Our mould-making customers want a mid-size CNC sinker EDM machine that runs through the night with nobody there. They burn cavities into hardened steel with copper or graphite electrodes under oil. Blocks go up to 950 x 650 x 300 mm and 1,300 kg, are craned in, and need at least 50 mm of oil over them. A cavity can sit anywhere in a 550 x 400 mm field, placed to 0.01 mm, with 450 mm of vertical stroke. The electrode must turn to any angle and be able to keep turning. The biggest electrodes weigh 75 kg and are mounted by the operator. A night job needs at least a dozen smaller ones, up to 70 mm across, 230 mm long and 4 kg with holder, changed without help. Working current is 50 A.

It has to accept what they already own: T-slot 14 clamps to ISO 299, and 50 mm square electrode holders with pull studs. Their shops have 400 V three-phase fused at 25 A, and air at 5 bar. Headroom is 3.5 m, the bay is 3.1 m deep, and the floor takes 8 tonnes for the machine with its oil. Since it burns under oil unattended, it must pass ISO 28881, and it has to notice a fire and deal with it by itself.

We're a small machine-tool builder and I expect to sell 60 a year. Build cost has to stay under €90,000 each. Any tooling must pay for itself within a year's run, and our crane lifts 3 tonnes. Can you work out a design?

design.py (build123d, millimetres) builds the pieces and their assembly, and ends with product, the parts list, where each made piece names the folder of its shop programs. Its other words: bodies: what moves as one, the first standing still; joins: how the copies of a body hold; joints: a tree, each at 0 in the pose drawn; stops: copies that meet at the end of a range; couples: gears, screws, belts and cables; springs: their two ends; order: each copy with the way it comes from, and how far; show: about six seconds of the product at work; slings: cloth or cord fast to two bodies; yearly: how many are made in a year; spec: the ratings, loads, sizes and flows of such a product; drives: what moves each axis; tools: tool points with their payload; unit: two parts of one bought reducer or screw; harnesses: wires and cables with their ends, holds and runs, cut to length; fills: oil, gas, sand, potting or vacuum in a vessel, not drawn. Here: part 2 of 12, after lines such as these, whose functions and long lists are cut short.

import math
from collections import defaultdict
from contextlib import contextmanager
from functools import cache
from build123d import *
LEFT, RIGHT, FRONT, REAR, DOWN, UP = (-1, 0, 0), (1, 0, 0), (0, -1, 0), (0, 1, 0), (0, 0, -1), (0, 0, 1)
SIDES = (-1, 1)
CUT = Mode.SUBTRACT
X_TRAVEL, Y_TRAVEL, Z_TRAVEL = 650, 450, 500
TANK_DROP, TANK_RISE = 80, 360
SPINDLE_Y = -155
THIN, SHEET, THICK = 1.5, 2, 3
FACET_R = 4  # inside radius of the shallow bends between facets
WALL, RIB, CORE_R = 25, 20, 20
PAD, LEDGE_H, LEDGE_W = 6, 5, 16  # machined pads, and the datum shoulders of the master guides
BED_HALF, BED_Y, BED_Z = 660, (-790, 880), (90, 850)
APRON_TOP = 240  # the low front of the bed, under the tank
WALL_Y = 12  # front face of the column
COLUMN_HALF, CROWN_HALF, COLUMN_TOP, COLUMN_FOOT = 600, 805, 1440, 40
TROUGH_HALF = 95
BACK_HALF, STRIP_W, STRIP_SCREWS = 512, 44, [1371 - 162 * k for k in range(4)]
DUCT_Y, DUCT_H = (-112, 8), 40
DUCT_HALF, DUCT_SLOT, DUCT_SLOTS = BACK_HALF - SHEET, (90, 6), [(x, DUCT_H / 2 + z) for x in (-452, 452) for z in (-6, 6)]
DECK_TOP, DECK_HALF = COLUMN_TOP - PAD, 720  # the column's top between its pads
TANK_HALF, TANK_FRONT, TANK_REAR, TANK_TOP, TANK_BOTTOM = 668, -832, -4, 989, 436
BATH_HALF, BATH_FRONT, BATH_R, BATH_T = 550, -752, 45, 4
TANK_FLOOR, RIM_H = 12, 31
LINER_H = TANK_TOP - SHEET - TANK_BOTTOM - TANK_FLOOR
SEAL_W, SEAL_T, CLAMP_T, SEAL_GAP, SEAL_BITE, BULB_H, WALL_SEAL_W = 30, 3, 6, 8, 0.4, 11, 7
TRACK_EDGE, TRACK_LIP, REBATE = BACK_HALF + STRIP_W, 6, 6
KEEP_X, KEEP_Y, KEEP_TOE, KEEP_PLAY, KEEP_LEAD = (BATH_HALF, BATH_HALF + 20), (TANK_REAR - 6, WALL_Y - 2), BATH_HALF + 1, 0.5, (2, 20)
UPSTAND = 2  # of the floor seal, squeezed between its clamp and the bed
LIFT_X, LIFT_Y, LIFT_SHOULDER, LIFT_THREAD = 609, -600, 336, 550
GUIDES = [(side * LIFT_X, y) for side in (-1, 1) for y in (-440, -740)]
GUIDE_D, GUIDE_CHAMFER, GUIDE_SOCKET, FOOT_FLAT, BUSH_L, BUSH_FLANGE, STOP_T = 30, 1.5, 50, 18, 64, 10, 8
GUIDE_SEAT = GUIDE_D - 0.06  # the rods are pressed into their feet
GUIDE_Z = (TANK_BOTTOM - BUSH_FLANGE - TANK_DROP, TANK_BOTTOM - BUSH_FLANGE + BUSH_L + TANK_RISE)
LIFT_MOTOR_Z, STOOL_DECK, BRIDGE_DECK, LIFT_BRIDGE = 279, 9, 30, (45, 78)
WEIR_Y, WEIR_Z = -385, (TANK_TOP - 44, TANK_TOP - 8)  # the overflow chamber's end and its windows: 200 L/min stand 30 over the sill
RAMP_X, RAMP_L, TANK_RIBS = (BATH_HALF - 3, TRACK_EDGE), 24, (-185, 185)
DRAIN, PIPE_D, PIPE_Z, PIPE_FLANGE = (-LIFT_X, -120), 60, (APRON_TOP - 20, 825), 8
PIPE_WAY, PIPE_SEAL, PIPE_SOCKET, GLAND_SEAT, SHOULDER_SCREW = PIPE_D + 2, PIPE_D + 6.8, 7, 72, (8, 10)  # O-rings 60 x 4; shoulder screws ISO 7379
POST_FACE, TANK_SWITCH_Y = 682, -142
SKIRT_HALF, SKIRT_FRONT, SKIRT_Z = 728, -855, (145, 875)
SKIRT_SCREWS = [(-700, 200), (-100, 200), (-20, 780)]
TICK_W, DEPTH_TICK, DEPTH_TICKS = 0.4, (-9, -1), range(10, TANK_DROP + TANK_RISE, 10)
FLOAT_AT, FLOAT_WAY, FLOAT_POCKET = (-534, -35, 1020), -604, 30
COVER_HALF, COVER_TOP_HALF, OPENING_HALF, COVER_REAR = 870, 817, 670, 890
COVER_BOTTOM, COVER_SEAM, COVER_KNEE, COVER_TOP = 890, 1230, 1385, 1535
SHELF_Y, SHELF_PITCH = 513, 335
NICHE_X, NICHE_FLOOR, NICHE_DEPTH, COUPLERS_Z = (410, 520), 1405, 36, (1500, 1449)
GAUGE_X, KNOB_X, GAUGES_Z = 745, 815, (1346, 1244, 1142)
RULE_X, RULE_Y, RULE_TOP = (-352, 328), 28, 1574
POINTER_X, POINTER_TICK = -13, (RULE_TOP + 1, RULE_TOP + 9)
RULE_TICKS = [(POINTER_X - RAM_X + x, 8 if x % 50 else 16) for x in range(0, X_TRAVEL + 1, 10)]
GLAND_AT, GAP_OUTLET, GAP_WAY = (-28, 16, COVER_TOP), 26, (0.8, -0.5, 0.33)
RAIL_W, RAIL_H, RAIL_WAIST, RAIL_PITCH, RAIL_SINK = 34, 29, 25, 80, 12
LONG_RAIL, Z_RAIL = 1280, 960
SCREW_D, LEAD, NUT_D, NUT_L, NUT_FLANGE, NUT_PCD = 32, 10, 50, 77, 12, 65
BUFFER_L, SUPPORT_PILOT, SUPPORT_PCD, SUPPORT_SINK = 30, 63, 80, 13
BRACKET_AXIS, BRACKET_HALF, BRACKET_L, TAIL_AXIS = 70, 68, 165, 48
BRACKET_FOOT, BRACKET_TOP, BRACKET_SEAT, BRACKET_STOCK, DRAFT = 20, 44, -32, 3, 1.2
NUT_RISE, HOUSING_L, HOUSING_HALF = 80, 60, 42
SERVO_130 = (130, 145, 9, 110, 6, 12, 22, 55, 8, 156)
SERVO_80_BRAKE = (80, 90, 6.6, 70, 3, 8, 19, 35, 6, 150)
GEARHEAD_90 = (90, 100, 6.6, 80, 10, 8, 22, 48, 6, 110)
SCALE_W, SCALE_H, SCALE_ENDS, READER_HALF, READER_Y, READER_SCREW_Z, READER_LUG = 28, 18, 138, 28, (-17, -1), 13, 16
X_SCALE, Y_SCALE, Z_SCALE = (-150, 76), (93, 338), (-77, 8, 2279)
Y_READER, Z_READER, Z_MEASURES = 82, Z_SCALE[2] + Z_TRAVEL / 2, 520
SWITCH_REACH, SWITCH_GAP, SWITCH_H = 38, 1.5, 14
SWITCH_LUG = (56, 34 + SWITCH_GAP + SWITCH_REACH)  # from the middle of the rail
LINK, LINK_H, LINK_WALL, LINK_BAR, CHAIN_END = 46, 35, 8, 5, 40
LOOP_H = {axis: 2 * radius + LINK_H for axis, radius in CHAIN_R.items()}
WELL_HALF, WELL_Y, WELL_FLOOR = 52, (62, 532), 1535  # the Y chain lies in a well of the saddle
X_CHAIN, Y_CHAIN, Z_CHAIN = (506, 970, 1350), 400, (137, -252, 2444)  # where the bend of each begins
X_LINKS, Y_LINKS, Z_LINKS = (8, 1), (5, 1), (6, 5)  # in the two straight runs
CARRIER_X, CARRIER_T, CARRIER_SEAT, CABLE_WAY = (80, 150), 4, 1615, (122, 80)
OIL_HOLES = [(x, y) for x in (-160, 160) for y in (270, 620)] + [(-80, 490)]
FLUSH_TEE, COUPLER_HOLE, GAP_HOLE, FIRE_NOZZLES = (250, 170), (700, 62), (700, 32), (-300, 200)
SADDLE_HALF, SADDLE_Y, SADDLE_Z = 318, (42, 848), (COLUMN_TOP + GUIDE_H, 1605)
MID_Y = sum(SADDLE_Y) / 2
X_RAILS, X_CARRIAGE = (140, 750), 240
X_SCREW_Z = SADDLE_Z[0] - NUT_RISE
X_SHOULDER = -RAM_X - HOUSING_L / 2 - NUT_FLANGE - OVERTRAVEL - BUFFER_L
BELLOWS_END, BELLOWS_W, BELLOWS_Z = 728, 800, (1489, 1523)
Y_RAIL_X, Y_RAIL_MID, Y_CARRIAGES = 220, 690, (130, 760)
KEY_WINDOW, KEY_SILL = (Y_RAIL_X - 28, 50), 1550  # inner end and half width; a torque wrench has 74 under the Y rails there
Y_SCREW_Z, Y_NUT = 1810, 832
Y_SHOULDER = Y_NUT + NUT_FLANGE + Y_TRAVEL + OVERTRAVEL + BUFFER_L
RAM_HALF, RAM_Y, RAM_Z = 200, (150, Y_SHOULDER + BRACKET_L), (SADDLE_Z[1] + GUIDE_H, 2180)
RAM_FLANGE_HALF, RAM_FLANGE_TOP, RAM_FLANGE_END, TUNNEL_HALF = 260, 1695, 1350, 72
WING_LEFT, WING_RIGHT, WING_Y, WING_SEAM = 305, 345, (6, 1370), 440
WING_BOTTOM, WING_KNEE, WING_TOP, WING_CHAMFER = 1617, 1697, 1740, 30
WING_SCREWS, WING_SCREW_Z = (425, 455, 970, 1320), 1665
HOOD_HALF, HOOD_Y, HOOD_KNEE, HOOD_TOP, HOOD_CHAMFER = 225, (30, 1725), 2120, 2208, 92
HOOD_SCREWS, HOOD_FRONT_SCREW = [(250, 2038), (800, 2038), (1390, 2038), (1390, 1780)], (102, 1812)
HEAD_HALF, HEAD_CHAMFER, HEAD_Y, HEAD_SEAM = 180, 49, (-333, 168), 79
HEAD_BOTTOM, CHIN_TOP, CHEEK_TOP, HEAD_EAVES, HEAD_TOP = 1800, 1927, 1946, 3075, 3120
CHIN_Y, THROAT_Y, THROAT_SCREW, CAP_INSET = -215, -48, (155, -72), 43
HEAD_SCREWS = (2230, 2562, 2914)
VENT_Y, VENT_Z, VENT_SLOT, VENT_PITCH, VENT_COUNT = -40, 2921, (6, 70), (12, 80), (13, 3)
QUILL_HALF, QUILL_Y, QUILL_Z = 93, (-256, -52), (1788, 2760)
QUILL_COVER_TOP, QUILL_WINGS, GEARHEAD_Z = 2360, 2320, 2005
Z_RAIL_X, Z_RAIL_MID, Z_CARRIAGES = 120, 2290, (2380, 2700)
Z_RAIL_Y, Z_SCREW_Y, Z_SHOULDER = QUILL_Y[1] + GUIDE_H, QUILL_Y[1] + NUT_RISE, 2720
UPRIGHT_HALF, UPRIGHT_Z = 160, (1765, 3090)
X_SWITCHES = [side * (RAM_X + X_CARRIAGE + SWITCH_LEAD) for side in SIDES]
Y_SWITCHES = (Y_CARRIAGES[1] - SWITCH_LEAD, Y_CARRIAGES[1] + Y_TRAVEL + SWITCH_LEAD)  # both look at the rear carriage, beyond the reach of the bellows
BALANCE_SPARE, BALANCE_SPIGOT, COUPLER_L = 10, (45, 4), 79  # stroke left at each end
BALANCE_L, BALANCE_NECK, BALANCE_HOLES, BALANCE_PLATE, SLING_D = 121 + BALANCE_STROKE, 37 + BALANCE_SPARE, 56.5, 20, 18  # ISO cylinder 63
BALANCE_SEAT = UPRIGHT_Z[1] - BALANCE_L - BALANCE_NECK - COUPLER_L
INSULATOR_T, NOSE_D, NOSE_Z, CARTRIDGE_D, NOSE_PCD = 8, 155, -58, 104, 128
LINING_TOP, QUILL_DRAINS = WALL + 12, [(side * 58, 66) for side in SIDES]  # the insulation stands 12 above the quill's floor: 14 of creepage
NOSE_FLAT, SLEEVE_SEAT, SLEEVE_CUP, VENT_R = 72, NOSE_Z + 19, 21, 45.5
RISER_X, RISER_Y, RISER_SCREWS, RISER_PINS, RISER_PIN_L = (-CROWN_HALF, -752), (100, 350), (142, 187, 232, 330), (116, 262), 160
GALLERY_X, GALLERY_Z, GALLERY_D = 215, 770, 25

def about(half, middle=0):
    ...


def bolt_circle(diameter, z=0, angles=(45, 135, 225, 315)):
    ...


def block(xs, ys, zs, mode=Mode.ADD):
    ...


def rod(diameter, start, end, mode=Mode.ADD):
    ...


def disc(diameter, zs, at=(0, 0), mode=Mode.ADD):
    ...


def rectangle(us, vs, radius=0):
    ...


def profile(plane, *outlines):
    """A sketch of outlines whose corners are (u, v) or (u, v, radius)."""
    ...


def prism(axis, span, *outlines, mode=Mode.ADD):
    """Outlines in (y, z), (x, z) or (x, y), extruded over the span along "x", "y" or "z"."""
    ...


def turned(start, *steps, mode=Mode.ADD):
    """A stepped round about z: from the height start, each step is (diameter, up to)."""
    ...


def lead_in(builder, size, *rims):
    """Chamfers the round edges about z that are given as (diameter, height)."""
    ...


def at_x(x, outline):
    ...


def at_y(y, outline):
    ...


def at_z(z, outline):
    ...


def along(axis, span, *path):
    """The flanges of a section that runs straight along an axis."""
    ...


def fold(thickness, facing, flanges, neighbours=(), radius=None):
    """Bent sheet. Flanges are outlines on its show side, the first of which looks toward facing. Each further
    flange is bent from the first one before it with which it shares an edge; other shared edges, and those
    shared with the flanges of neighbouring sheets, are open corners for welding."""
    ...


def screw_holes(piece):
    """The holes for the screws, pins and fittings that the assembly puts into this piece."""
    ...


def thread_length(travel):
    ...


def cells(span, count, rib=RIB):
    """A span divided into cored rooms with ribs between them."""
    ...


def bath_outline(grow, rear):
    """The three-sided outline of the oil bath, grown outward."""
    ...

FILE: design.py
def make_column():
    bottom, floor = BED_Z[1], X_SCREW_Z - BRACKET_AXIS
    with BuildPart() as column:
        half = [(BED_HALF, bottom), (BED_HALF, bottom + COLUMN_FOOT), (COLUMN_HALF, bottom + COLUMN_FOOT), (COLUMN_HALF, 1150),
                (CROWN_HALF, 1300), (CROWN_HALF, COLUMN_TOP)]
        prism("y", (WALL_Y, BED_Y[1]), half + [(-x, z) for x, z in half[::-1]])
        block(about(OPENING_HALF + 10), (WALL_Y, WALL_Y + WALL), (bottom + COLUMN_FOOT, COLUMN_TOP))
        room = [(COLUMN_HALF - WALL, bottom + 30), (COLUMN_HALF - WALL, 1162), (CROWN_HALF - 42, 1299), (CROWN_HALF - 42, COLUMN_TOP - 35)]
        for ys in ((WALL_Y + 30, MID_Y - TROUGH_HALF - WALL), (MID_Y + TROUGH_HALF + WALL, BED_Y[1] - WALL)):  # rooms
            ends = [[(side * x, z) for x, z in [(210, bottom + 30), *room, (210, COLUMN_TOP - 35)]] for side in SIDES]
            prism("y", ys, *ends, rectangle(about(210 - RIB), (bottom + 30, COLUMN_TOP - 35), CORE_R), mode=CUT)
            prism("z", (bottom, bottom + 31), *[rectangle(about(130, x), about(95, sum(ys) / 2), 50) for x in (-390, 0, 390)], mode=CUT)
        prism("z", (bottom, floor - 35), *[rectangle(xs, about(TROUGH_HALF, MID_Y), CORE_R) for xs in cells(about(COLUMN_HALF - WALL), 3)], mode=CUT)
        prism("y", about(TROUGH_HALF, MID_Y), *[[(side * x, z) for x, z in [(500, room[1][1]), *room[1:3], (room[2][0], floor - 35), (500, floor - 35)]]
                                                for side in SIDES], mode=CUT)
        block(about(DECK_HALF), (WALL_Y, BED_Y[1]), (DECK_TOP, COLUMN_TOP), CUT)
        master = X_RAILS[0] + RAIL_W / 2
        for ys, top in (((X_SCALE[1] - 2, master), 0), ((master, master + LEDGE_W), LEDGE_H), (about(25, X_RAILS[1]), 0)):
            block(about(LONG_RAIL / 2 + 5), ys, (DECK_TOP, COLUMN_TOP + top))
        for x in X_SWITCHES:
            block(about(15, x), [X_RAILS[1] + y for y in SWITCH_LUG], (DECK_TOP, COLUMN_TOP + SWITCH_H + 14))
        block(about(CROWN_HALF), about(TROUGH_HALF, MID_Y), (floor, COLUMN_TOP), CUT)  # trough of the X screw
        block(about(20, X_SHOULDER + thread_length(X_TRAVEL) + 7.5), about(60, MID_Y), (floor, X_SCREW_Z - TAIL_AXIS))
        block(about(OPENING_HALF - 10), (SHEET, WALL_Y), (COVER_KNEE + 1, DECK_TOP))  # seats of the covers
        block(about(CROWN_HALF - 40), (BED_Y[1], COVER_REAR - SHEET), (COVER_KNEE + 1, DECK_TOP))
        for x in (*FIRE_NOZZLES, *about(TRACK_EDGE)):  # the nozzles and the tank's keeps pass here
            block(about(25, x), (SHEET, WALL_Y), (COVER_KNEE, DECK_TOP), CUT)
        block((OPENING_HALF + 15, CROWN_HALF), (WALL_Y, 190), (1150, COLUMN_TOP - 35), CUT)  # room for the gauges and valves
        disc(28, (COLUMN_TOP - 35, COLUMN_TOP), COUPLER_HOLE, CUT)
        block((-CROWN_HALF, -600), (MID_Y, MID_Y + 145), (X_SCREW_Z - 40, COLUMN_TOP), CUT)  # room for the motor's plug
        block((-740, -OPENING_HALF - 10), (SHEET, WALL_Y + WALL), (920, 1400))
        block((NICHE_X[0] - 30, NICHE_X[1] + 10), (0, NICHE_DEPTH + 4), (NICHE_FLOOR - 5, COLUMN_TOP), CUT)
        screw_holes("Column")
    return column.part


def make_back_plate():
    with BuildPart() as plate:
        block(about(BACK_HALF), (WALL_Y - THICK, WALL_Y), (BED_Z[1], COVER_KNEE))
        screw_holes("Back plate")
    return plate.part


@cache
def make_seal_track():
    with BuildPart() as track:
        block(about(STRIP_W / 2), (SHEET, TRACK_LIP), (BED_Z[1], COVER_KNEE))
        block(about(STRIP_W / 2 - REBATE), (TRACK_LIP, WALL_Y), (BED_Z[1], COVER_KNEE))  # the tank's keep runs in the outer rebate
        screw_holes("Seal track")
    return track.part


def make_fill_duct():
    with BuildPart() as duct:
        prism("x", about(DUCT_HALF), rectangle(DUCT_Y, (0, DUCT_H), 4))
        prism("x", about(DUCT_HALF), rectangle((DUCT_Y[0] + SHEET, DUCT_Y[1] - SHEET), (SHEET, DUCT_H - SHEET), 2), mode=CUT)
        with BuildSketch(Plane.XZ.offset(-DUCT_Y[0])):
            with Locations(*DUCT_SLOTS):
                SlotOverall(*DUCT_SLOT)
        extrude(amount=-SHEET, mode=CUT)
        disc(GALLERY_D, (0, SHEET), (GALLERY_X, sum(DUCT_Y) / 2), CUT)  # inlet
        screw_holes("Fill duct")
    return duct.part


@cache
def make_duct_cap():
    with BuildPart() as cap:
        prism("x", about(SHEET / 2), rectangle(DUCT_Y, (0, DUCT_H), 4))
    return cap.part


def make_seal_clamp():
    """It backs the floor seal's bulb and squeezes its upstand; its ears butt on the bed, and carry the faces of the tracks on, down to that seal."""
    ear = [(TRACK_EDGE, SHEET), (TRACK_EDGE, TRACK_LIP), (TRACK_EDGE - REBATE, TRACK_LIP), (TRACK_EDGE - REBATE, WALL_Y)]
    outside = [*[(-x, y) for x, y in ear[::-1]], *bath_outline(-SEAL_GAP, SHEET), *ear]
    with BuildPart() as clamp:
        prism("z", (0, CLAMP_T), outside + bath_outline(UPSTAND - SEAL_W, WALL_Y)[::-1])
        screw_holes("Seal clamp")
    return clamp.part


@cache
def make_seal_ramp():  # leads the wall seal, which stands 2 higher when free, onto the clamp's ear at 7 degrees
    with BuildPart() as ramp:
        prism("x", about((RAMP_X[1] - RAMP_X[0]) / 2), [(SHEET, 0), (TRACK_LIP - 1, -RAMP_L), (TRACK_LIP, -RAMP_L), (TRACK_LIP, 0)])
    return ramp.part


# ---------------------------------------------------------------- Work tank and lift


def tank_outline(inset):
    half, front = TANK_HALF - inset, TANK_FRONT + inset
    return [(-half, TANK_REAR), (-half, front), (half, front), (half, TANK_REAR)]


def make_tank_floor():
    with BuildPart() as floor:
        prism("z", (0, TANK_FLOOR), tank_outline(SHEET) + bath_outline(0, TANK_REAR)[::-1])
        for at in GUIDES:
            disc(46, (0, TANK_FLOOR), at, CUT)
        for side in SIDES:
            disc(NUT_D + 1, (0, TANK_FLOOR), (side * LIFT_X, LIFT_Y), CUT)
        disc(GLAND_SEAT, (0, TANK_FLOOR), DRAIN, CUT)
        screw_holes("Tank floor")
    return floor.part


def make_tank_liner():
    with BuildPart() as liner:
        prism("z", (TANK_BOTTOM + TANK_FLOOR, TANK_TOP - SHEET), bath_outline(BATH_T, KEEP_Y[0]) + bath_outline(0, KEEP_Y[0])[::-1])
        prism("x", (-BATH_HALF - BATH_T, -BATH_HALF), *[rectangle(ys, WEIR_Z, 8) for ys in cells((WEIR_Y + 4, KEEP_Y[0] - 10), 2, 10)], mode=CUT)  # weir
    return liner.part


def make_tank_wall():
    with BuildPart() as wall:
        fold(SHEET, LEFT, along("z", (TANK_BOTTOM + TANK_FLOOR, TANK_TOP - 2 * SHEET), *tank_outline(SHEET)))
        screw_holes("Tank wall")
    return wall.part


@cache
def make_tank_web():
    with BuildPart() as web:
        block(about((TANK_HALF - 2 * SHEET - BATH_HALF - BATH_T) / 2), (-BATH_T, 0), (TANK_BOTTOM + TANK_FLOOR, TANK_TOP - SHEET))
    return web.part


@cache
def make_tank_rib():  # makes one box of the front's liner and wall
    with BuildPart() as rib:
        block(about(BATH_T / 2), (TANK_FRONT + 2 * SHEET, BATH_FRONT - BATH_T), (TANK_BOTTOM + TANK_FLOOR, TANK_TOP - RIM_H))
    return rib.part


def make_tank_stringer():  # holds the liner's upper edge against the oil
    with BuildPart() as stringer:
        block(about(BATH_HALF - BATH_R), (TANK_FRONT + 2 * SHEET, BATH_FRONT - BATH_T), (0, BATH_T))
    return stringer.part


def make_tank_rim():
    with BuildPart() as rim:
        fold(SHEET, UP, [at_z(TANK_TOP, tank_outline(0)), *along("z", (TANK_TOP - RIM_H, TANK_TOP), *tank_outline(0))])
        prism("z", (TANK_TOP - SHEET, TANK_TOP), bath_outline(0, TANK_REAR), mode=CUT)
        screw_holes("Tank rim")
    return rim.part


def make_rim_mat():
    with BuildPart() as mat:
        block(about(TANK_HALF - 4), (TANK_FRONT + 4, BATH_FRONT), (0, 1))
    return mat.part


def keep_groove(past=0):
    """Its front wall seats the wall seal; its rear wall hooks behind the track, and leads in at both ends."""
    hook, end = TRACK_LIP + KEEP_PLAY, LINER_H / 2
    half = [(hook, end - KEEP_LEAD[1]), (hook + KEEP_LEAD[0] * (1 + past / KEEP_LEAD[1]), end + past), (TANK_REAR, end + past)]
    return [(y, side * z) for side in SIDES for y, z in half[::side]]


@cache
def make_tank_keep():
    with BuildPart() as keep:
        block(KEEP_X, KEEP_Y, about(LINER_H / 2))
        prism("x", (BATH_HALF, BATH_HALF + WALL_SEAL_W), keep_groove(), mode=CUT)
        block((BATH_HALF, KEEP_TOE), (TANK_REAR, KEEP_Y[1]), about(LINER_H / 2), CUT)
    return keep.part


def make_depth_rule():
    with BuildPart() as rule:
        block(about(11), (-1, 0), (0, TANK_DROP + TANK_RISE))
        with Locations(*[(sum(DEPTH_TICK) / 2, -1, z) for z in DEPTH_TICKS]):
            Box(DEPTH_TICK[1] - DEPTH_TICK[0], 0.6, TICK_W, mode=CUT)
        screw_holes("Depth rule")
    return rule.part


def make_float_bracket():
    with BuildPart() as bracket:
        prism("y", about(24, FLOAT_AT[1]), [(-642, TANK_TOP), (-588, TANK_TOP), (-588, FLOAT_AT[2], 6.5), (-520, FLOAT_AT[2]), (-520, 1058, 3), (-642, 1058, 3)])
        disc(10, (FLOAT_AT[2], FLOAT_AT[2] + 16), FLOAT_AT[:2], CUT)
        rear = FLOAT_AT[1] + 24  # way of the switch's cable
        prism("y", (rear - FLOAT_POCKET, rear), rectangle((FLOAT_WAY - 10, FLOAT_AT[0] + 10), (FLOAT_AT[2] + 12, 1054), 4.5), mode=CUT)
        disc(10, (TANK_TOP, FLOAT_AT[2] + 16), (FLOAT_WAY, FLOAT_AT[1]), CUT)
        screw_holes("Float bracket")
    return bracket.part


@cache
def make_guide_foot():
    top = GUIDE_Z[0] - APRON_TOP
    with BuildPart() as foot:
        turned(-30, (16, -4), (13, 0), (44, top))
        disc(GUIDE_SEAT, (top - GUIDE_SOCKET, top), mode=CUT)
        disc(20, (top - GUIDE_SOCKET - 2, top), mode=CUT)
        lead_in(foot, 1.5, (16, -30), (GUIDE_D, top))
        for side in SIDES:  # spanner flats
            block((side * FOOT_FLAT, side * 23), about(20), (0, 20), CUT)
    return foot.part


@cache
def make_guide_rod():
    bottom, top = GUIDE_Z[0] - GUIDE_SOCKET, GUIDE_Z[1]
    with BuildPart() as guide:
        disc(GUIDE_D - 0.01, (bottom, top))
        lead_in(guide, GUIDE_CHAMFER, (GUIDE_D, bottom), (GUIDE_D, top))
        screw_holes("Guide rod")
    return guide.part


@cache
def make_stop_washer():
    with BuildPart() as washer:
        disc(44, (0, STOP_T))
        screw_holes("Stop washer")
    return washer.part


def bridge(half, gap, height, deck):
    """A stool over a pulley, open along x for the belt."""
    outer = gap + 30
    prism("x", about(half), [(-outer, 0), (-gap, 0), (-gap, height - deck), (gap, height - deck), (gap, 0), (outer, 0), (outer, height), (-outer, height)])


@cache
def make_lift_bracket():
    height = LIFT_SHOULDER - 2 - APRON_TOP
    with BuildPart() as bracket:
        bridge(*LIFT_BRIDGE, height, BRIDGE_DECK)
        disc(SUPPORT_PILOT, (0, height), mode=CUT)
        lead_in(bracket, 1, (SUPPORT_PILOT, height - BRIDGE_DECK))
        screw_holes("Lift bracket")
    return bracket.part


def make_lift_motor_stool():
    height = LIFT_MOTOR_Z - APRON_TOP
    with BuildPart() as stool:
        bridge(45, 42, height, STOOL_DECK)
        disc(SERVO_80_BRAKE[3], (0, height), mode=CUT)  # servo 80 input
        lead_in(stool, 1, (SERVO_80_BRAKE[3], height))
        screw_holes("Lift motor stool")
    return stool.part


def make_overflow_pipe():  # stands on the bed and reaches into the overflow chamber at every height of the tank
    with BuildPart() as pipe:
        disc(PIPE_D, PIPE_Z)
        disc(PIPE_D - 2 * SHEET, PIPE_Z, mode=CUT)
    return pipe.part


def make_overflow_flange():
    with BuildPart() as flange:
        disc(102, (0, PIPE_FLANGE))
        disc(PIPE_D + 0.2, (0, PIPE_FLANGE), mode=CUT)
        screw_holes("Overflow flange")
    return flange.part


def make_overflow_gland():  # bronze, so that it doesn't gall the pipe
    with BuildPart() as gland:
        turned(-16, (78, 0), (GLAND_SEAT + 0.06, TANK_FLOOR))
        turned(-16, (PIPE_D + 0.6, 0), (PIPE_WAY, TANK_FLOOR), mode=CUT)
        lead_in(gland, 1.5, (PIPE_D + 0.6, -16), (GLAND_SEAT, TANK_FLOOR))
        disc(PIPE_SEAL, about(2.6, -8), mode=CUT)  # O-ring 60 x 4
    return gland.part


def make_switch_post():
    lug = SKIRT_SCREWS[1][0] - 20
    with BuildPart() as post:
        fold(THICK, REAR, along("z", (180, 810), (SKIRT_HALF - 6, lug), (POST_FACE - THICK, lug), (POST_FACE - THICK, TANK_SWITCH_Y - 16)))
        screw_holes("Switch post")
    return post.part


def make_skirt_front():
    half = SKIRT_HALF - SHEET
    with BuildPart() as skirt:
        fold(SHEET, FRONT, [at_y(SKIRT_FRONT, rectangle(about(half), SKIRT_Z)),
                            at_z(SKIRT_Z[1], rectangle(about(half - 4), (SKIRT_FRONT, TANK_FRONT - 5))),
                            *[at_x(side * half, rectangle((SKIRT_FRONT, SKIRT_FRONT + 35), (SKIRT_Z[0], SKIRT_Z[1] - 6))) for side in SIDES]])
        screw_holes("Skirt front")
    return skirt.part


def skirt_side(side, piece):
    with BuildPart() as skirt:
        fold(SHEET, RIGHT, [at_x(SKIRT_HALF, rectangle((SKIRT_FRONT + 2, 0), SKIRT_Z)),
                            at_z(SKIRT_Z[1], rectangle((TANK_HALF + 5, SKIRT_HALF), (TANK_FRONT - 4, 0)))])
        if side < 0:
            mirror(about=Plane.YZ, mode=Mode.REPLACE)
        screw_holes(piece)
    return skirt.part


def make_skirt_left():
    return skirt_side(-1, "Skirt left")


def make_skirt_right():
    return skirt_side(1, "Skirt right")


def plaque(width, height, thickness):
    with BuildPart() as plate:
        prism("z", (0, thickness), rectangle(about(width / 2), about(height / 2), 3))
    return plate.part


def make_model_plate():
    return plaque(330, 90, 2)


def make_data_plate():
    return plaque(172, 276, 1)


def make_lubrication_plate():
    return plaque(330, 155, 1)


# ---------------------------------------------------------------- Column covers


@cache
def make_cover_shelf():
    with BuildPart() as shelf:
        fold(SHEET, LEFT, along("y", about(SHELF_PITCH + 30), (BED_HALF, 815), (BED_HALF, COVER_BOTTOM - 6),
                                (COVER_HALF - 2 * SHEET, COVER_BOTTOM - 6), (COVER_HALF - 2 * SHEET, COVER_BOTTOM + 45)))
        screw_holes("Cover shelf")
    return shelf.part


def column_cover(front_bottom, closed_behind=True):
    section = [(COVER_HALF, COVER_BOTTOM), (COVER_HALF, COVER_KNEE), (COVER_TOP_HALF, COVER_TOP), (OPENING_HALF, COVER_TOP)]
    fold(SHEET, RIGHT, [*along("y", (0, COVER_REAR), *section),
                        at_y(0, [(COVER_HALF, front_bottom), *section[1:], (OPENING_HALF, front_bottom)]),
                        *[at_y(COVER_REAR, [*section, (OPENING_HALF, COVER_BOTTOM)])] * closed_behind], radius=FACET_R)


def make_column_cover_left():
    with BuildPart() as cover:
        column_cover(COVER_KNEE - 14)
        mirror(about=Plane.YZ, mode=Mode.REPLACE)
        block((RISER_X[0] - 2, -OPENING_HALF), (RISER_Y[0] - 2, RISER_Y[1] + 2), (COVER_TOP - SHEET, COVER_TOP), CUT)
        with BuildSketch(Plane(AT["Service lid"][0])):  # hand hole
            Rectangle(160, 80)
        extrude(amount=-THICK, mode=CUT)
        screw_holes("Column cover left")
    return cover.part


def column_panel(zs):
    fold(SHEET, FRONT, along("z", zs, (-OPENING_HALF, 0), (SHEET - COVER_HALF, 0), (SHEET - COVER_HALF, 30)))


def make_column_panel():
    with BuildPart() as panel:
        column_panel((COVER_BOTTOM, COVER_SEAM + 2))
        screw_holes("Column panel")
    return panel.part


def make_column_infill():
    with BuildPart() as infill:
        column_panel((COVER_SEAM + 3, COVER_KNEE - 15))
    return infill.part


def make_column_cover_right():
    with BuildPart() as cover:
        column_cover(COVER_BOTTOM, closed_behind=False)  # it draws to the front, past the switch cabinet
        for z in GAUGES_Z:
            rod(50.5, (GAUGE_X, 0, z), (GAUGE_X, SHEET, z), CUT)
        for z in GAUGES_Z[:2]:
            rod(22.5, (KNOB_X, 0, z), (KNOB_X, SHEET, z), CUT)
        screw_holes("Column cover right")
    return cover.part


def make_service_lid():
    with BuildPart() as lid:
        prism("z", (0, THIN), rectangle(about(100), about(68), 3))
        screw_holes("Service lid")
    return lid.part


def make_fascia():
    with BuildPart() as fascia:
        fold(SHEET, FRONT, along("x", about(OPENING_HALF - 1), (0, COVER_KNEE), (0, COVER_TOP), (NICHE_DEPTH + SHEET, COVER_TOP)))
        block(NICHE_X, (0, NICHE_DEPTH + SHEET), (NICHE_FLOOR, COVER_TOP), CUT)
        disc(16.2, (COVER_TOP - SHEET, COVER_TOP), GLAND_AT[:2], CUT)
        screw_holes("Fascia")
    return fascia.part


def make_coupler_niche():
    zs = (NICHE_FLOOR, COVER_TOP - 2 * SHEET)
    with BuildPart() as niche:
        fold(SHEET, FRONT, [at_y(NICHE_DEPTH, rectangle(NICHE_X, zs)), at_z(NICHE_FLOOR, rectangle(NICHE_X, (SHEET, NICHE_DEPTH))),
                            *[at_x(x, rectangle((SHEET, NICHE_DEPTH), zs)) for x in NICHE_X]])
        for z in COUPLERS_Z:
            rod(16.2, (NICHE_X[0] - SHEET, NICHE_DEPTH / 2, z), (NICHE_X[0], NICHE_DEPTH / 2, z), CUT)
    return niche.part


def make_rear_fascia():  # it also closes the right cover
    left, right = 1 - OPENING_HALF, COVER_HALF - SHEET
    outline = [(left, COVER_KNEE), (OPENING_HALF, COVER_KNEE), (OPENING_HALF, COVER_BOTTOM), (right, COVER_BOTTOM), (right, COVER_KNEE - 3),
               (COVER_TOP_HALF - THICK, COVER_TOP), (left, COVER_TOP)]
    with BuildPart() as fascia:
        fold(SHEET, REAR, [at_y(COVER_REAR, outline), at_z(COVER_TOP, rectangle((left, -left), (SADDLE_Y[1] + 5, COVER_REAR))),
                           at_x(right, rectangle((COVER_REAR - 32, COVER_REAR), (COVER_BOTTOM + 50, COVER_KNEE - 10)))])
        screw_holes("Rear fascia")
    return fascia.part


def make_x_rule():
    with BuildPart() as rule:
        block(RULE_X, (RULE_Y, RULE_Y + 8), (COVER_TOP, RULE_TOP))
        for length in (8, 16):
            with Locations(*[(x, RULE_Y, RULE_TOP - length / 2) for x, tick in RULE_TICKS if tick == length]):
                Box(TICK_W, 0.6, length, mode=CUT)
        screw_holes("X rule")
    return rule.part


def make_x_pointer():
    with BuildPart() as pointer:
        block(about(14), (RULE_Y, SADDLE_Y[0] - SHEET), (RULE_TOP + 1, RULE_TOP + 25))
        block(about(TICK_W / 2), (RULE_Y, RULE_Y + 0.3), POINTER_TICK, CUT)
        screw_holes("X pointer")
    return pointer.part


@cache
def make_bellows_end():
    with BuildPart() as end:
        fold(THICK, LEFT, along("y", about(BELLOWS_W / 2), (BELLOWS_END, BELLOWS_Z[1]), (BELLOWS_END, COLUMN_TOP), (BELLOWS_END + 23, COLUMN_TOP)))
        screw_holes("Bellows end")
    return end.part


# ---------------------------------------------------------------- Saddle, ram and head


def motor_bracket_casting():
    """Drawn from its base, with stock under it and on both ends."""
    base, floor = -BRACKET_AXIS - BRACKET_STOCK, BRACKET_FOOT + 2 - BRACKET_AXIS
    with BuildPart() as casting:
        outline = rectangle(about(BRACKET_HALF + 2), (-BRACKET_L - BRACKET_STOCK - 3, BRACKET_STOCK + 1), 3)
        extrude(profile(Plane.XZ.offset(-base), outline), base - 66, taper=DRAFT)
        extrude(profile(Plane.XZ.offset(-floor), rectangle(about(BRACKET_HALF - 10), (17 - BRACKET_L, BRACKET_SEAT - 5), 6)), floor - 66, taper=-DRAFT, mode=CUT)
        fillet(casting.edges().filter_by_position(Axis.Y, floor - 0.1, floor + 0.1), 3)
        prism("x", about(BRACKET_HALF + 3), [(67, 30 - BRACKET_L), (BRACKET_TOP, 70 - BRACKET_L, 20), (BRACKET_TOP, 10), (67, 10)], mode=CUT)
    return casting.part


@cache
def make_motor_bracket():
    casting = motor_bracket_casting()
    with BuildPart() as bracket:
        add(casting)
        block(about(2 * BRACKET_HALF), about(BRACKET_AXIS), (-BRACKET_L, -2), Mode.INTERSECT)
        prism("y", (-41, BRACKET_TOP), rectangle(about(51), (BRACKET_SEAT - 24, BRACKET_SEAT), 10), mode=CUT)
        turned(-BRACKET_L, (SERVO_130[3], 24 - BRACKET_L), (SUPPORT_PILOT, 0), mode=CUT)  # servo 130 input, FK 25 mount
        lead_in(bracket, 1, (SERVO_130[3], -BRACKET_L))
        for x, y, _ in bolt_circle(SUPPORT_PCD):
            disc(8, (BRACKET_SEAT, 0), (x, y), CUT)
        screw_holes("Motor bracket")
    return bracket.part


def nut_housing(rise, piece):
    with BuildPart() as housing:
        half = [(HOUSING_HALF, -34), (HOUSING_HALF, rise - 20), (65, rise - 20), (65, rise)]
        prism("z", (0, HOUSING_L), half + [(-x, y) for x, y in half[::-1]])
        disc(NUT_D + 0.5, (0, HOUSING_L), mode=CUT)  # nut housing 32
        lead_in(housing, 1, (NUT_D + 0.5, 0))
        screw_holes(piece)
    return housing.part


@cache
def make_nut_housing():
    return nut_housing(NUT_RISE, "Nut housing")

def make_y_nut_housing():
    return nut_housing(Y_SCREW_Z - SADDLE_Z[1], "Y nut housing")


def make_saddle():
    bottom, top = SADDLE_Z
    inner, ends = SADDLE_HALF - WALL, [(MID_Y + side * 255, y - side * WALL) for side, y in zip(SIDES, SADDLE_Y)]
    with BuildPart() as saddle:
        prism("z", SADDLE_Z, rectangle(about(SADDLE_HALF), SADDLE_Y, 3))
        rooms = [rectangle(xs, about(75, MID_Y + side * 160), CORE_R) for side in SIDES for xs in cells(about(inner), 3)]
        rooms += [rectangle((side * (HOUSING_L / 2 - 2), side * inner), about(65, MID_Y), CORE_R) for side in SIDES]
        prism("z", (bottom, top - WALL), *rooms, *[rectangle(about(150), ys, CORE_R) for ys in ends], mode=CUT)
        prism("z", (bottom + WALL, top - WALL), *[rectangle(about(inner), ys, CORE_R) for ys in ends], mode=CUT)
        block(about(WELL_HALF + 15), (SADDLE_Y[0] + 10, WELL_Y[1] + 15), (WELL_FLOOR - RIB, top))
        prism("z", (WELL_FLOOR, top), rectangle(about(WELL_HALF), WELL_Y, 12), mode=CUT)
        for side, y in zip(SIDES, Y_CARRIAGES):  # shoulders of the master carriages
            block(about(40, side * X_CARRIAGE), (X_RAILS[0] + 50, X_RAILS[0] + 50 + LEDGE_W), (bottom - PAD, bottom))
            block((Y_RAIL_X + 50, Y_RAIL_X + 50 + LEDGE_W), about(40, y), (top, top + PAD))
        x_face, y_face = X_SCALE[1] + READER_Y[0], Y_SCALE[0] + READER_Y[0]  # lugs of the reading heads
        block(about(READER_HALF, X_SCALE[0]), (x_face - READER_LUG, x_face), (COLUMN_TOP + 5, bottom))
        block((y_face - READER_LUG, y_face), about(READER_HALF, Y_READER), (top, RAM_Z[0] - 5))
        block(CARRIER_X, (SADDLE_Y[1] - 60, SADDLE_Y[1] - 4), (top, CARRIER_SEAT))
        for side in SIDES:  # the Y rails' middle screws, which never leave the saddle, pass over these windows
            prism("z", (KEY_SILL, top), rectangle((side * KEY_WINDOW[0], side * (SADDLE_HALF + CORE_R)), about(KEY_WINDOW[1], MID_Y), CORE_R), mode=CUT)
        for at in OIL_HOLES:
            disc(20, (top - WALL, top), at, CUT)
        screw_holes("Saddle")
    return saddle.part


def make_chain_tray():
    x, y, z = X_CHAIN
    with BuildPart() as tray:
        fold(THICK, FRONT, along("x", (x - 440, x + 40), (BED_Y[1], z - 40), (BED_Y[1], z), (y + 55, z), (y + 55, z + 25)))
        screw_holes("Chain tray")
    return tray.part


def make_x_chain_carrier():
    _, y, z = X_CHAIN
    with BuildPart() as carrier:
        fold(CARRIER_T, DOWN, along("x", CARRIER_X, (SADDLE_Y[1] - 58, CARRIER_SEAT), (y - 60, CARRIER_SEAT), (y - 60, z + LOOP_H["X"]), (y + 48, z + LOOP_H["X"])))
        screw_holes("X chain carrier")
    return carrier.part


def make_z_chain_carrier():
    x, y, z = Z_CHAIN
    knee = QUILL_Z[1] + 22
    with BuildPart() as carrier:
        fold(CARRIER_T, FRONT, along("x", about(36, x), (Z_RAIL_Y - CARRIER_T, knee + 38), (Z_RAIL_Y - CARRIER_T, knee), (y + LOOP_H["Z"], knee), (y + LOOP_H["Z"], z + Z_LINKS[1] * LINK + 1)))
        screw_holes("Z chain carrier")
    return carrier.part


@cache
def make_saddle_cover():
    x, y = SADDLE_HALF + SHEET, MID_Y - SADDLE_Y[0] + SHEET
    with BuildPart() as cover:
        fold(SHEET, FRONT, along("z", (COVER_TOP + 4, WING_BOTTOM - 5), (x, -y), (-x, -y), (-x, y - SHEET - 0.5)))
        screw_holes("Saddle cover")
    return cover.part


def make_ram():
    (front, rear), (bottom, top), roof = RAM_Y, RAM_Z, Y_SCREW_Z + BRACKET_AXIS
    with BuildPart() as ram:
        prism("x", about(RAM_HALF), [(front, bottom), (RAM_FLANGE_END, bottom), (RAM_FLANGE_END, WING_TOP + 5), (rear, WING_TOP + 5), (rear, roof + 30),
                                     (1420, roof + 30), (1420, top, 60), (front, top)])
        block(about(RAM_FLANGE_HALF), (WING_Y[0] + SHEET, RAM_FLANGE_END), (bottom, RAM_FLANGE_TOP))
        for ys in cells((front + 40, 1400), 4):  # rooms astride the screw's tunnel
            half = [(TUNNEL_HALF + RIB, roof + 30, 10), (TUNNEL_HALF + RIB, WING_TOP + WALL, 0), (RAM_HALF - RIB, WING_TOP + WALL, 0), (RAM_HALF - RIB, top - RIB, CORE_R)]
            prism("y", (ys[0], min(ys[1], RAM_FLANGE_END - RIB)),
                  *[rectangle((side * (TUNNEL_HALF + RIB), side * (RAM_HALF - RIB)), (RAM_FLANGE_TOP + 5, roof), 10) for side in SIDES], mode=CUT)
            prism("y", ys, half + [(-x, z, r) for x, z, r in half[::-1]], mode=CUT)
            disc(180, (top - RIB - 1, top), (0, sum(ys) / 2), CUT)
        last = RAM_FLANGE_END - RIB
        prism("x", about(RAM_HALF - RIB), [(last, roof + 30), (1400, roof + 30), (1400, top - 2 * RIB, 30), (last, top - 2 * RIB)], mode=CUT)
        prism("y", (last, rear - RIB), *[rectangle((side * (TUNNEL_HALF + RIB), side * (RAM_HALF - RIB)), (WING_TOP + WALL, roof + 10), 10) for side in SIDES], mode=CUT)
        master = Y_RAIL_X - RAIL_W / 2
        block((master - LEDGE_W, master), about(LONG_RAIL / 2, Y_RAIL_MID), (bottom - LEDGE_H, bottom))
        for y in Y_SWITCHES:
            near, far = (Y_RAIL_X + x for x in SWITCH_LUG)
            prism("y", about(15, y), [(RAM_FLANGE_HALF, bottom + 5), (near, bottom + 5), (near, bottom - SWITCH_H - 14), (far, bottom - SWITCH_H - 14), (far, bottom + WALL), (RAM_FLANGE_HALF, bottom + WALL)])
        block(about(TUNNEL_HALF), (0, rear), (bottom, roof), CUT)
        block(about(60), about(20, Y_SHOULDER - thread_length(Y_TRAVEL) - 7.5), (Y_SCREW_Z + TAIL_AXIS, roof))
        chain_end = Y_CHAIN - Y_LINKS[1] * LINK - 1
        block(about(48), (chain_end - 30, chain_end), (WELL_FLOOR + LOOP_H["Y"], roof))
        rod(60, (0, chain_end - 30, Y_SCREW_Z), (0, chain_end, Y_SCREW_Z), CUT)  # lets the tail bearing through
        for side, wing in ((-1, WING_LEFT), (1, WING_RIGHT)):  # bosses for the covers
            for y in (WING_SEAM, *WING_SCREWS[2:]):
                block((side * RAM_FLANGE_HALF, side * (wing - SHEET)), about(28, y), (bottom + 1, bottom + WALL))
            for y, z in HOOD_SCREWS:
                rod(30, (side * RAM_HALF, y, z), (side * (HOOD_HALF - SHEET), y, z))
        screw_holes("Ram")
    return ram.part


def make_head_upright():
    (bottom, top), floor = UPRIGHT_Z, Z_SCREW_Y + BRACKET_AXIS
    with BuildPart() as upright:
        prism("x", about(UPRIGHT_HALF), [(Z_RAIL_Y, bottom), (RAM_Y[0], bottom), (RAM_Y[0], 2940), (floor, 3000), (floor, top), (Z_RAIL_Y, top)])
        block(about(TUNNEL_HALF), (Z_RAIL_Y, floor), UPRIGHT_Z, CUT)  # channel of the Z screw
        block(about(TUNNEL_HALF), (floor, RAM_Y[0]), (Z_SHOULDER + BRACKET_L, top), CUT)
        block(about(60), (Z_SCREW_Y + TAIL_AXIS, floor), about(20, Z_SHOULDER - thread_length(Z_TRAVEL) - 7.5))
        master = Z_RAIL_X - RAIL_W / 2
        block((master - LEDGE_W, master), (Z_RAIL_Y - LEDGE_H, Z_RAIL_Y), about(Z_RAIL / 2, Z_RAIL_MID))
        block((Z_SCALE[0], -TUNNEL_HALF), (Z_RAIL_Y, Z_SCALE[1] + SCALE_W), UPRIGHT_Z, CUT)  # seat of the scale
        for along, *_ in scale_holes(Z_MEASURES):
            block((-UPRIGHT_HALF, Z_SCALE[0] - 9), (Z_RAIL_Y + 18, Z_RAIL_Y + 50), about(16, Z_SCALE[2] + along), CUT)
        ribs = (HOOD_FRONT_SCREW[1] - 5, *HEAD_SCREWS)
        for side in SIDES:
            prism("x", (side * (TUNNEL_HALF + RIB), side * UPRIGHT_HALF),
                  *[rectangle((Z_RAIL_Y + 32, RAM_Y[0] - RIB), (a + 20, b - 20), CORE_R) for a, b in zip(ribs, ribs[1:])],
                  rectangle((Z_RAIL_Y + 32, floor - RIB), (ribs[-1] + 20, top - 40), CORE_R), mode=CUT)
            way = about(26, side * CABLE_WAY[0])  # for hoses and cables
            prism("z", (bottom, ribs[-2] + 20), rectangle(way, about(30, CABLE_WAY[1]), 15), mode=CUT)
            prism("y", (Z_RAIL_Y, Z_RAIL_Y + 52), rectangle(way, (ribs[-1] - 88, ribs[-1] - 24), 15), mode=CUT)
            block(about(24, side * (UPRIGHT_HALF - 24)), (Z_RAIL_Y + 32, Z_RAIL_Y + 52), (ribs[0] + 20, ribs[0] + 40), CUT)
            for z in HEAD_SCREWS:
                block((side * UPRIGHT_HALF, side * (HEAD_HALF - THIN)), about(22, HEAD_SEAM), about(15, z))
            rod(30, (side * UPRIGHT_HALF, *HOOD_FRONT_SCREW), (side * (HOOD_HALF - SHEET), *HOOD_FRONT_SCREW))
        screw_holes("Head upright")
    return upright.part


def make_z_slide():
    (front, back), (bottom, top) = QUILL_Y, QUILL_Z
    with BuildPart() as slide:
        prism("z", QUILL_Z, [(-QUILL_HALF, back), (-QUILL_HALF, front, 4), (QUILL_HALF, front, 4), (QUILL_HALF, back)])
        block(about(Z_RAIL_X + 50), (back - WALL, back), (QUILL_WINGS, top))
        bays = [(bottom + WALL, GEARHEAD_Z - RIB), (GEARHEAD_Z, BALANCE_SEAT - 32), (BALANCE_SEAT, top + 20)]
        prism("y", (front, back - WALL), *[rectangle(about(QUILL_HALF - 15), zs, 10) for zs in bays], mode=CUT)
        for diameter, zs in ((CARTRIDGE_D + 6, (bottom, bays[0][0])), (GEARHEAD_90[3], (bays[0][1], GEARHEAD_Z)), (16, (bays[1][1], BALANCE_SEAT))):
            disc(diameter, zs, (0, SPINDLE_Y), CUT)
        for x, y in QUILL_DRAINS:  # oil and sludge run out as the quill leaves the bath
            disc(12, (bottom, bays[0][0]), (x, SPINDLE_Y + y), CUT)
        for x, y, _ in bolt_circle(GEARHEAD_90[1], GEARHEAD_Z):  # the gearhead's threads are tapped through from below
            disc(6, (bays[0][1], GEARHEAD_Z), (x, SPINDLE_Y + y), CUT)
        for zs in ((bays[0][1], GEARHEAD_Z), (bays[1][1], BALANCE_SEAT)):  # for hoses and cables
            prism("z", zs, rectangle(about(72), (front - 15, front + 46), 12), mode=CUT)
        for z in Z_CARRIAGES:  # shoulders of the master carriages
            block((Z_RAIL_X - 50 - LEDGE_W, Z_RAIL_X - 50), (back, back + PAD), about(25, z))
        block(about(READER_LUG / 2, Z_SCALE[0] + READER_SCREW_Z), (back, Z_SCALE[1] + READER_Y[0]), about(READER_HALF, Z_READER))
        x, y, _ = Z_CHAIN
        prism("z", (top - CHAIN_END, top), [(80, y - 10), (x + 36, y - 10), (x + 36, y), (80, y)])  # lug of the chain
        screw_holes("Z slide")
    return slide.part


def make_quill_cover():
    x, y = QUILL_HALF + SHEET, QUILL_Y[0] - SHEET
    with BuildPart() as cover:
        fold(SHEET, LEFT, along("z", (QUILL_Z[0], QUILL_COVER_TOP), (-x, y + 140), (-x, y), (x, y), (x, y + 140)))
        screw_holes("Quill cover")
    return cover.part


def make_balance_plate():
    with BuildPart() as plate:
        half = [(UPRIGHT_HALF, 95), (UPRIGHT_HALF, Z_RAIL_Y), (50, SPINDLE_Y - 50)]
        prism("z", (0, BALANCE_PLATE), [(side * x, y, 10) for side in SIDES for x, y in half[::side]])
        for side in SIDES:  # for the sling
            disc(SLING_D, (0, BALANCE_PLATE), (side * 65, -50), CUT)
        disc(BALANCE_SPIGOT[0] + 1, (0, BALANCE_PLATE), (0, SPINDLE_Y), CUT)  # ISO mounting 63; the rod's coupler floats
        screw_holes("Balance plate")
    return plate.part


def wing(side, width, ys, piece):
    """A cover over one Y rail; it is closed where it reaches an end of the ram."""
    inner = HEAD_HALF + 1
    section = [(width, WING_BOTTOM), (width, WING_KNEE), (width - WING_CHAMFER, WING_TOP), (RAM_HALF + 3, WING_TOP)]
    flanges = along("y", ys, *section)
    if ys[0] == WING_Y[0]:
        ridge = (width - WING_CHAMFER, HOOD_Y[0], WING_TOP)
        flanges[1][1] = flanges[2][0] = ridge
        flanges[2][1] = (RAM_HALF + 3, HOOD_Y[0], WING_TOP)
        flanges += [at_y(ys[0], rectangle((inner, width), (WING_BOTTOM, WING_KNEE))),
                    [(inner, ys[0], WING_KNEE), (width, ys[0], WING_KNEE), ridge, (inner, HOOD_Y[0], WING_TOP)]]
    if ys[1] == WING_Y[1]:
        flanges.append(at_y(ys[1], [*section, (RAM_HALF + 3, WING_BOTTOM)]))
    with BuildPart() as cover:
        fold(SHEET, RIGHT, flanges, radius=FACET_R)
        if side < 0:
            mirror(about=Plane.YZ, mode=Mode.REPLACE)
        else:
            disc(18, (WING_TOP - SHEET, WING_TOP), FLUSH_TEE, CUT)
        screw_holes(piece)
    return cover.part


def make_wing_left_front():
    return wing(-1, WING_LEFT, (WING_Y[0], WING_SEAM - 0.5), "Wing left front")


def make_wing_left_rear():
    return wing(-1, WING_LEFT, (WING_SEAM + 0.5, WING_Y[1]), "Wing left rear")


def make_wing_right():
    return wing(1, WING_RIGHT, WING_Y, "Wing right")


def ram_cover(side, piece):
    (front, rear), bottom, inner, middle = HOOD_Y, WING_TOP + 1, HEAD_HALF + 1, 0.5
    edge = [(front, bottom), (front, HOOD_KNEE), (front + HOOD_CHAMFER, HOOD_TOP)]
    top = [(HOOD_HALF, edge[2][0]), (HOOD_HALF, rear), (middle, rear), (middle, HEAD_Y[1] - 10), (inner, HEAD_Y[1] - 10), (inner, edge[2][0])]
    with BuildPart() as cover:
        fold(SHEET, RIGHT, [at_x(HOOD_HALF, [*edge, (rear, HOOD_TOP), (rear, bottom)]), at_z(HOOD_TOP, top),
                            *along("x", (inner, HOOD_HALF), *edge), at_y(rear, rectangle((middle, HOOD_HALF), (bottom, HOOD_TOP)))])
        if side < 0:
            mirror(about=Plane.YZ, mode=Mode.REPLACE)
        screw_holes(piece)
    return cover.part


def make_ram_cover_left():
    return ram_cover(-1, "Ram cover left")


def make_ram_cover_right():
    return ram_cover(1, "Ram cover right")


def head_facets():
    """The facets of the head's front cover: its walls, its cap and its chin, which are welded together."""
    front, cheek, narrow = HEAD_Y[0], HEAD_Y[0] + HEAD_CHAMFER, HEAD_HALF - HEAD_CHAMFER
    ridge_x, ridge_y = narrow - CAP_INSET * math.tan(math.radians(22.5)), cheek + CAP_INSET * math.sqrt(2)
    lean = (CHIN_Y - front) / (CHIN_TOP - HEAD_BOTTOM)
    jaw_y, gap, lip = cheek + lean * (CHEEK_TOP - HEAD_BOTTOM), QUILL_HALF + 7, QUILL_Y[0] - 7
    lip_z = CHIN_TOP - (lip - front) / lean
    walls = [at_y(front, rectangle(about(narrow), (CHIN_TOP, HEAD_EAVES)))]
    roof = [(ridge_x, front + CAP_INSET), (HEAD_HALF, ridge_y), (HEAD_HALF, HEAD_SEAM)]
    cap = [at_z(HEAD_TOP, [(side * x, y) for side in SIDES for x, y in roof[::side]]),
           [(-narrow, front, HEAD_EAVES), (narrow, front, HEAD_EAVES), (*roof[0], HEAD_TOP), (-ridge_x, roof[0][1], HEAD_TOP)]]
    notched = [(gap, lip, lip_z), (gap, CHIN_Y, HEAD_BOTTOM), (narrow, CHIN_Y, HEAD_BOTTOM), (narrow, front, CHIN_TOP)]
    chin = [[(side * x, y, z) for side in SIDES for x, y, z in notched[::side]]]
    for side in SIDES:
        a, b = side * narrow, side * HEAD_HALF
        walls += [[(a, front, CHIN_TOP), (b, cheek, CHEEK_TOP), (b, cheek, HEAD_EAVES), (a, front, HEAD_EAVES)],
                  at_x(b, [(cheek, CHEEK_TOP), (jaw_y, HEAD_BOTTOM), (THROAT_Y, HEAD_BOTTOM), (WING_Y[0], WING_TOP), (WING_Y[0], WING_KNEE),
                           (HEAD_SEAM, WING_KNEE), (HEAD_SEAM, HEAD_TOP), (ridge_y, HEAD_TOP), (cheek, HEAD_EAVES)])]
        cap.append([(a, front, HEAD_EAVES), (b, cheek, HEAD_EAVES), (b, ridge_y, HEAD_TOP), (side * ridge_x, roof[0][1], HEAD_TOP)])
        chin += [[(a, front, CHIN_TOP), (b, cheek, CHEEK_TOP), (b, jaw_y, HEAD_BOTTOM), (a, CHIN_Y, HEAD_BOTTOM)],
                 at_z(HEAD_BOTTOM, [(side * gap, CHIN_Y), (a, CHIN_Y), (b, jaw_y), (b, THROAT_Y), (side * gap, THROAT_Y)])]
    return walls, cap, chin


def make_head_cover():
    walls, cap, chin = head_facets()
    with BuildPart() as cover:
        fold(THIN, FRONT, walls, cap + chin, FACET_R)
        with BuildSketch(Plane.YZ):
            with Locations((VENT_Y, VENT_Z)), GridLocations(*VENT_PITCH, *VENT_COUNT):
                Rectangle(*VENT_SLOT)
        extrude(amount=HEAD_HALF, both=True, mode=CUT)
        prism("x", (-HEAD_HALF, 0), rectangle(about(25, SPINDLE_Y), (2112, 2222), 5), mode=CUT)  # for the grease gun
        screw_holes("Head cover")
    return cover.part


def make_head_cap():
    walls, cap, _ = head_facets()
    with BuildPart() as top:
        fold(THIN, UP, cap, walls, FACET_R)
    return top.part


def make_head_chin():
    walls, _, chin = head_facets()
    with BuildPart() as bottom:
        fold(THIN, FRONT, chin, walls, FACET_R)
        screw_holes("Head chin")
    return bottom.part


def make_head_hatch():
    with BuildPart() as hatch:
        prism("x", (-THIN, 0), rectangle(about(40), about(82), 3))
        screw_holes("Head hatch")
    return hatch.part


def make_head_back():
    front, rear, bottom = HEAD_SEAM + 0.5, HEAD_Y[1], HOOD_TOP + 1
    edge = [(rear, bottom), (rear, HEAD_TOP - 62), (rear - 62, HEAD_TOP), (front, HEAD_TOP)]
    with BuildPart() as cover:
        fold(THIN, REAR, [*along("x", about(HEAD_HALF), *edge), *[at_x(side * HEAD_HALF, [*edge, (front, bottom)]) for side in SIDES]])
        screw_holes("Head back")
    return cover.part


def make_throat_panel():
    """Two ears reach under the head's chin."""
    y, z = THROAT_Y + SHEET, HEAD_BOTTOM - SHEET
    ears = [at_z(z, rectangle(about(18, side * THROAT_SCREW[0]), (THROAT_SCREW[1] - 12, y))) for side in SIDES]
    with BuildPart() as panel:
        fold(SHEET, FRONT, [*along("x", about(HEAD_HALF - 2), (WING_Y[0], WING_BOTTOM), (WING_Y[0], WING_TOP), (y, z)), *ears])
        screw_holes("Throat panel")
    return panel.part


# ---------------------------------------------------------------- C axis


def make_insulating_ring():
    with BuildPart() as ring:
        turned(-INSULATOR_T, (NOSE_D - 9, 0), (CARTRIDGE_D + 5.95, LINING_TOP))  # the spigot centres the housing and lines all of the slide's bore
        disc(CARTRIDGE_D + 0.05, (-INSULATOR_T, LINING_TOP), mode=CUT)
        lead_in(ring, 1.5, (CARTRIDGE_D + 6, LINING_TOP))
        for x, y, _ in bolt_circle(NOSE_PCD):  # the sleeves reach into these
            disc(12, (-INSULATOR_T, 0), (x, y), CUT)
        screw_holes("Insulating ring")
    return ring.part


@cache
def make_insulating_sleeve():
    with BuildPart() as sleeve:
        turned(NOSE_Z - SLEEVE_SEAT, (SLEEVE_CUP - 0.1, 0), (11.9, -SLEEVE_SEAT - 1))  # its cup lines the pocket: 15 of creepage from the earthed washer
        turned(NOSE_Z - SLEEVE_SEAT, (17, -3), (8.5, -SLEEVE_SEAT), mode=CUT)
    return sleeve.part
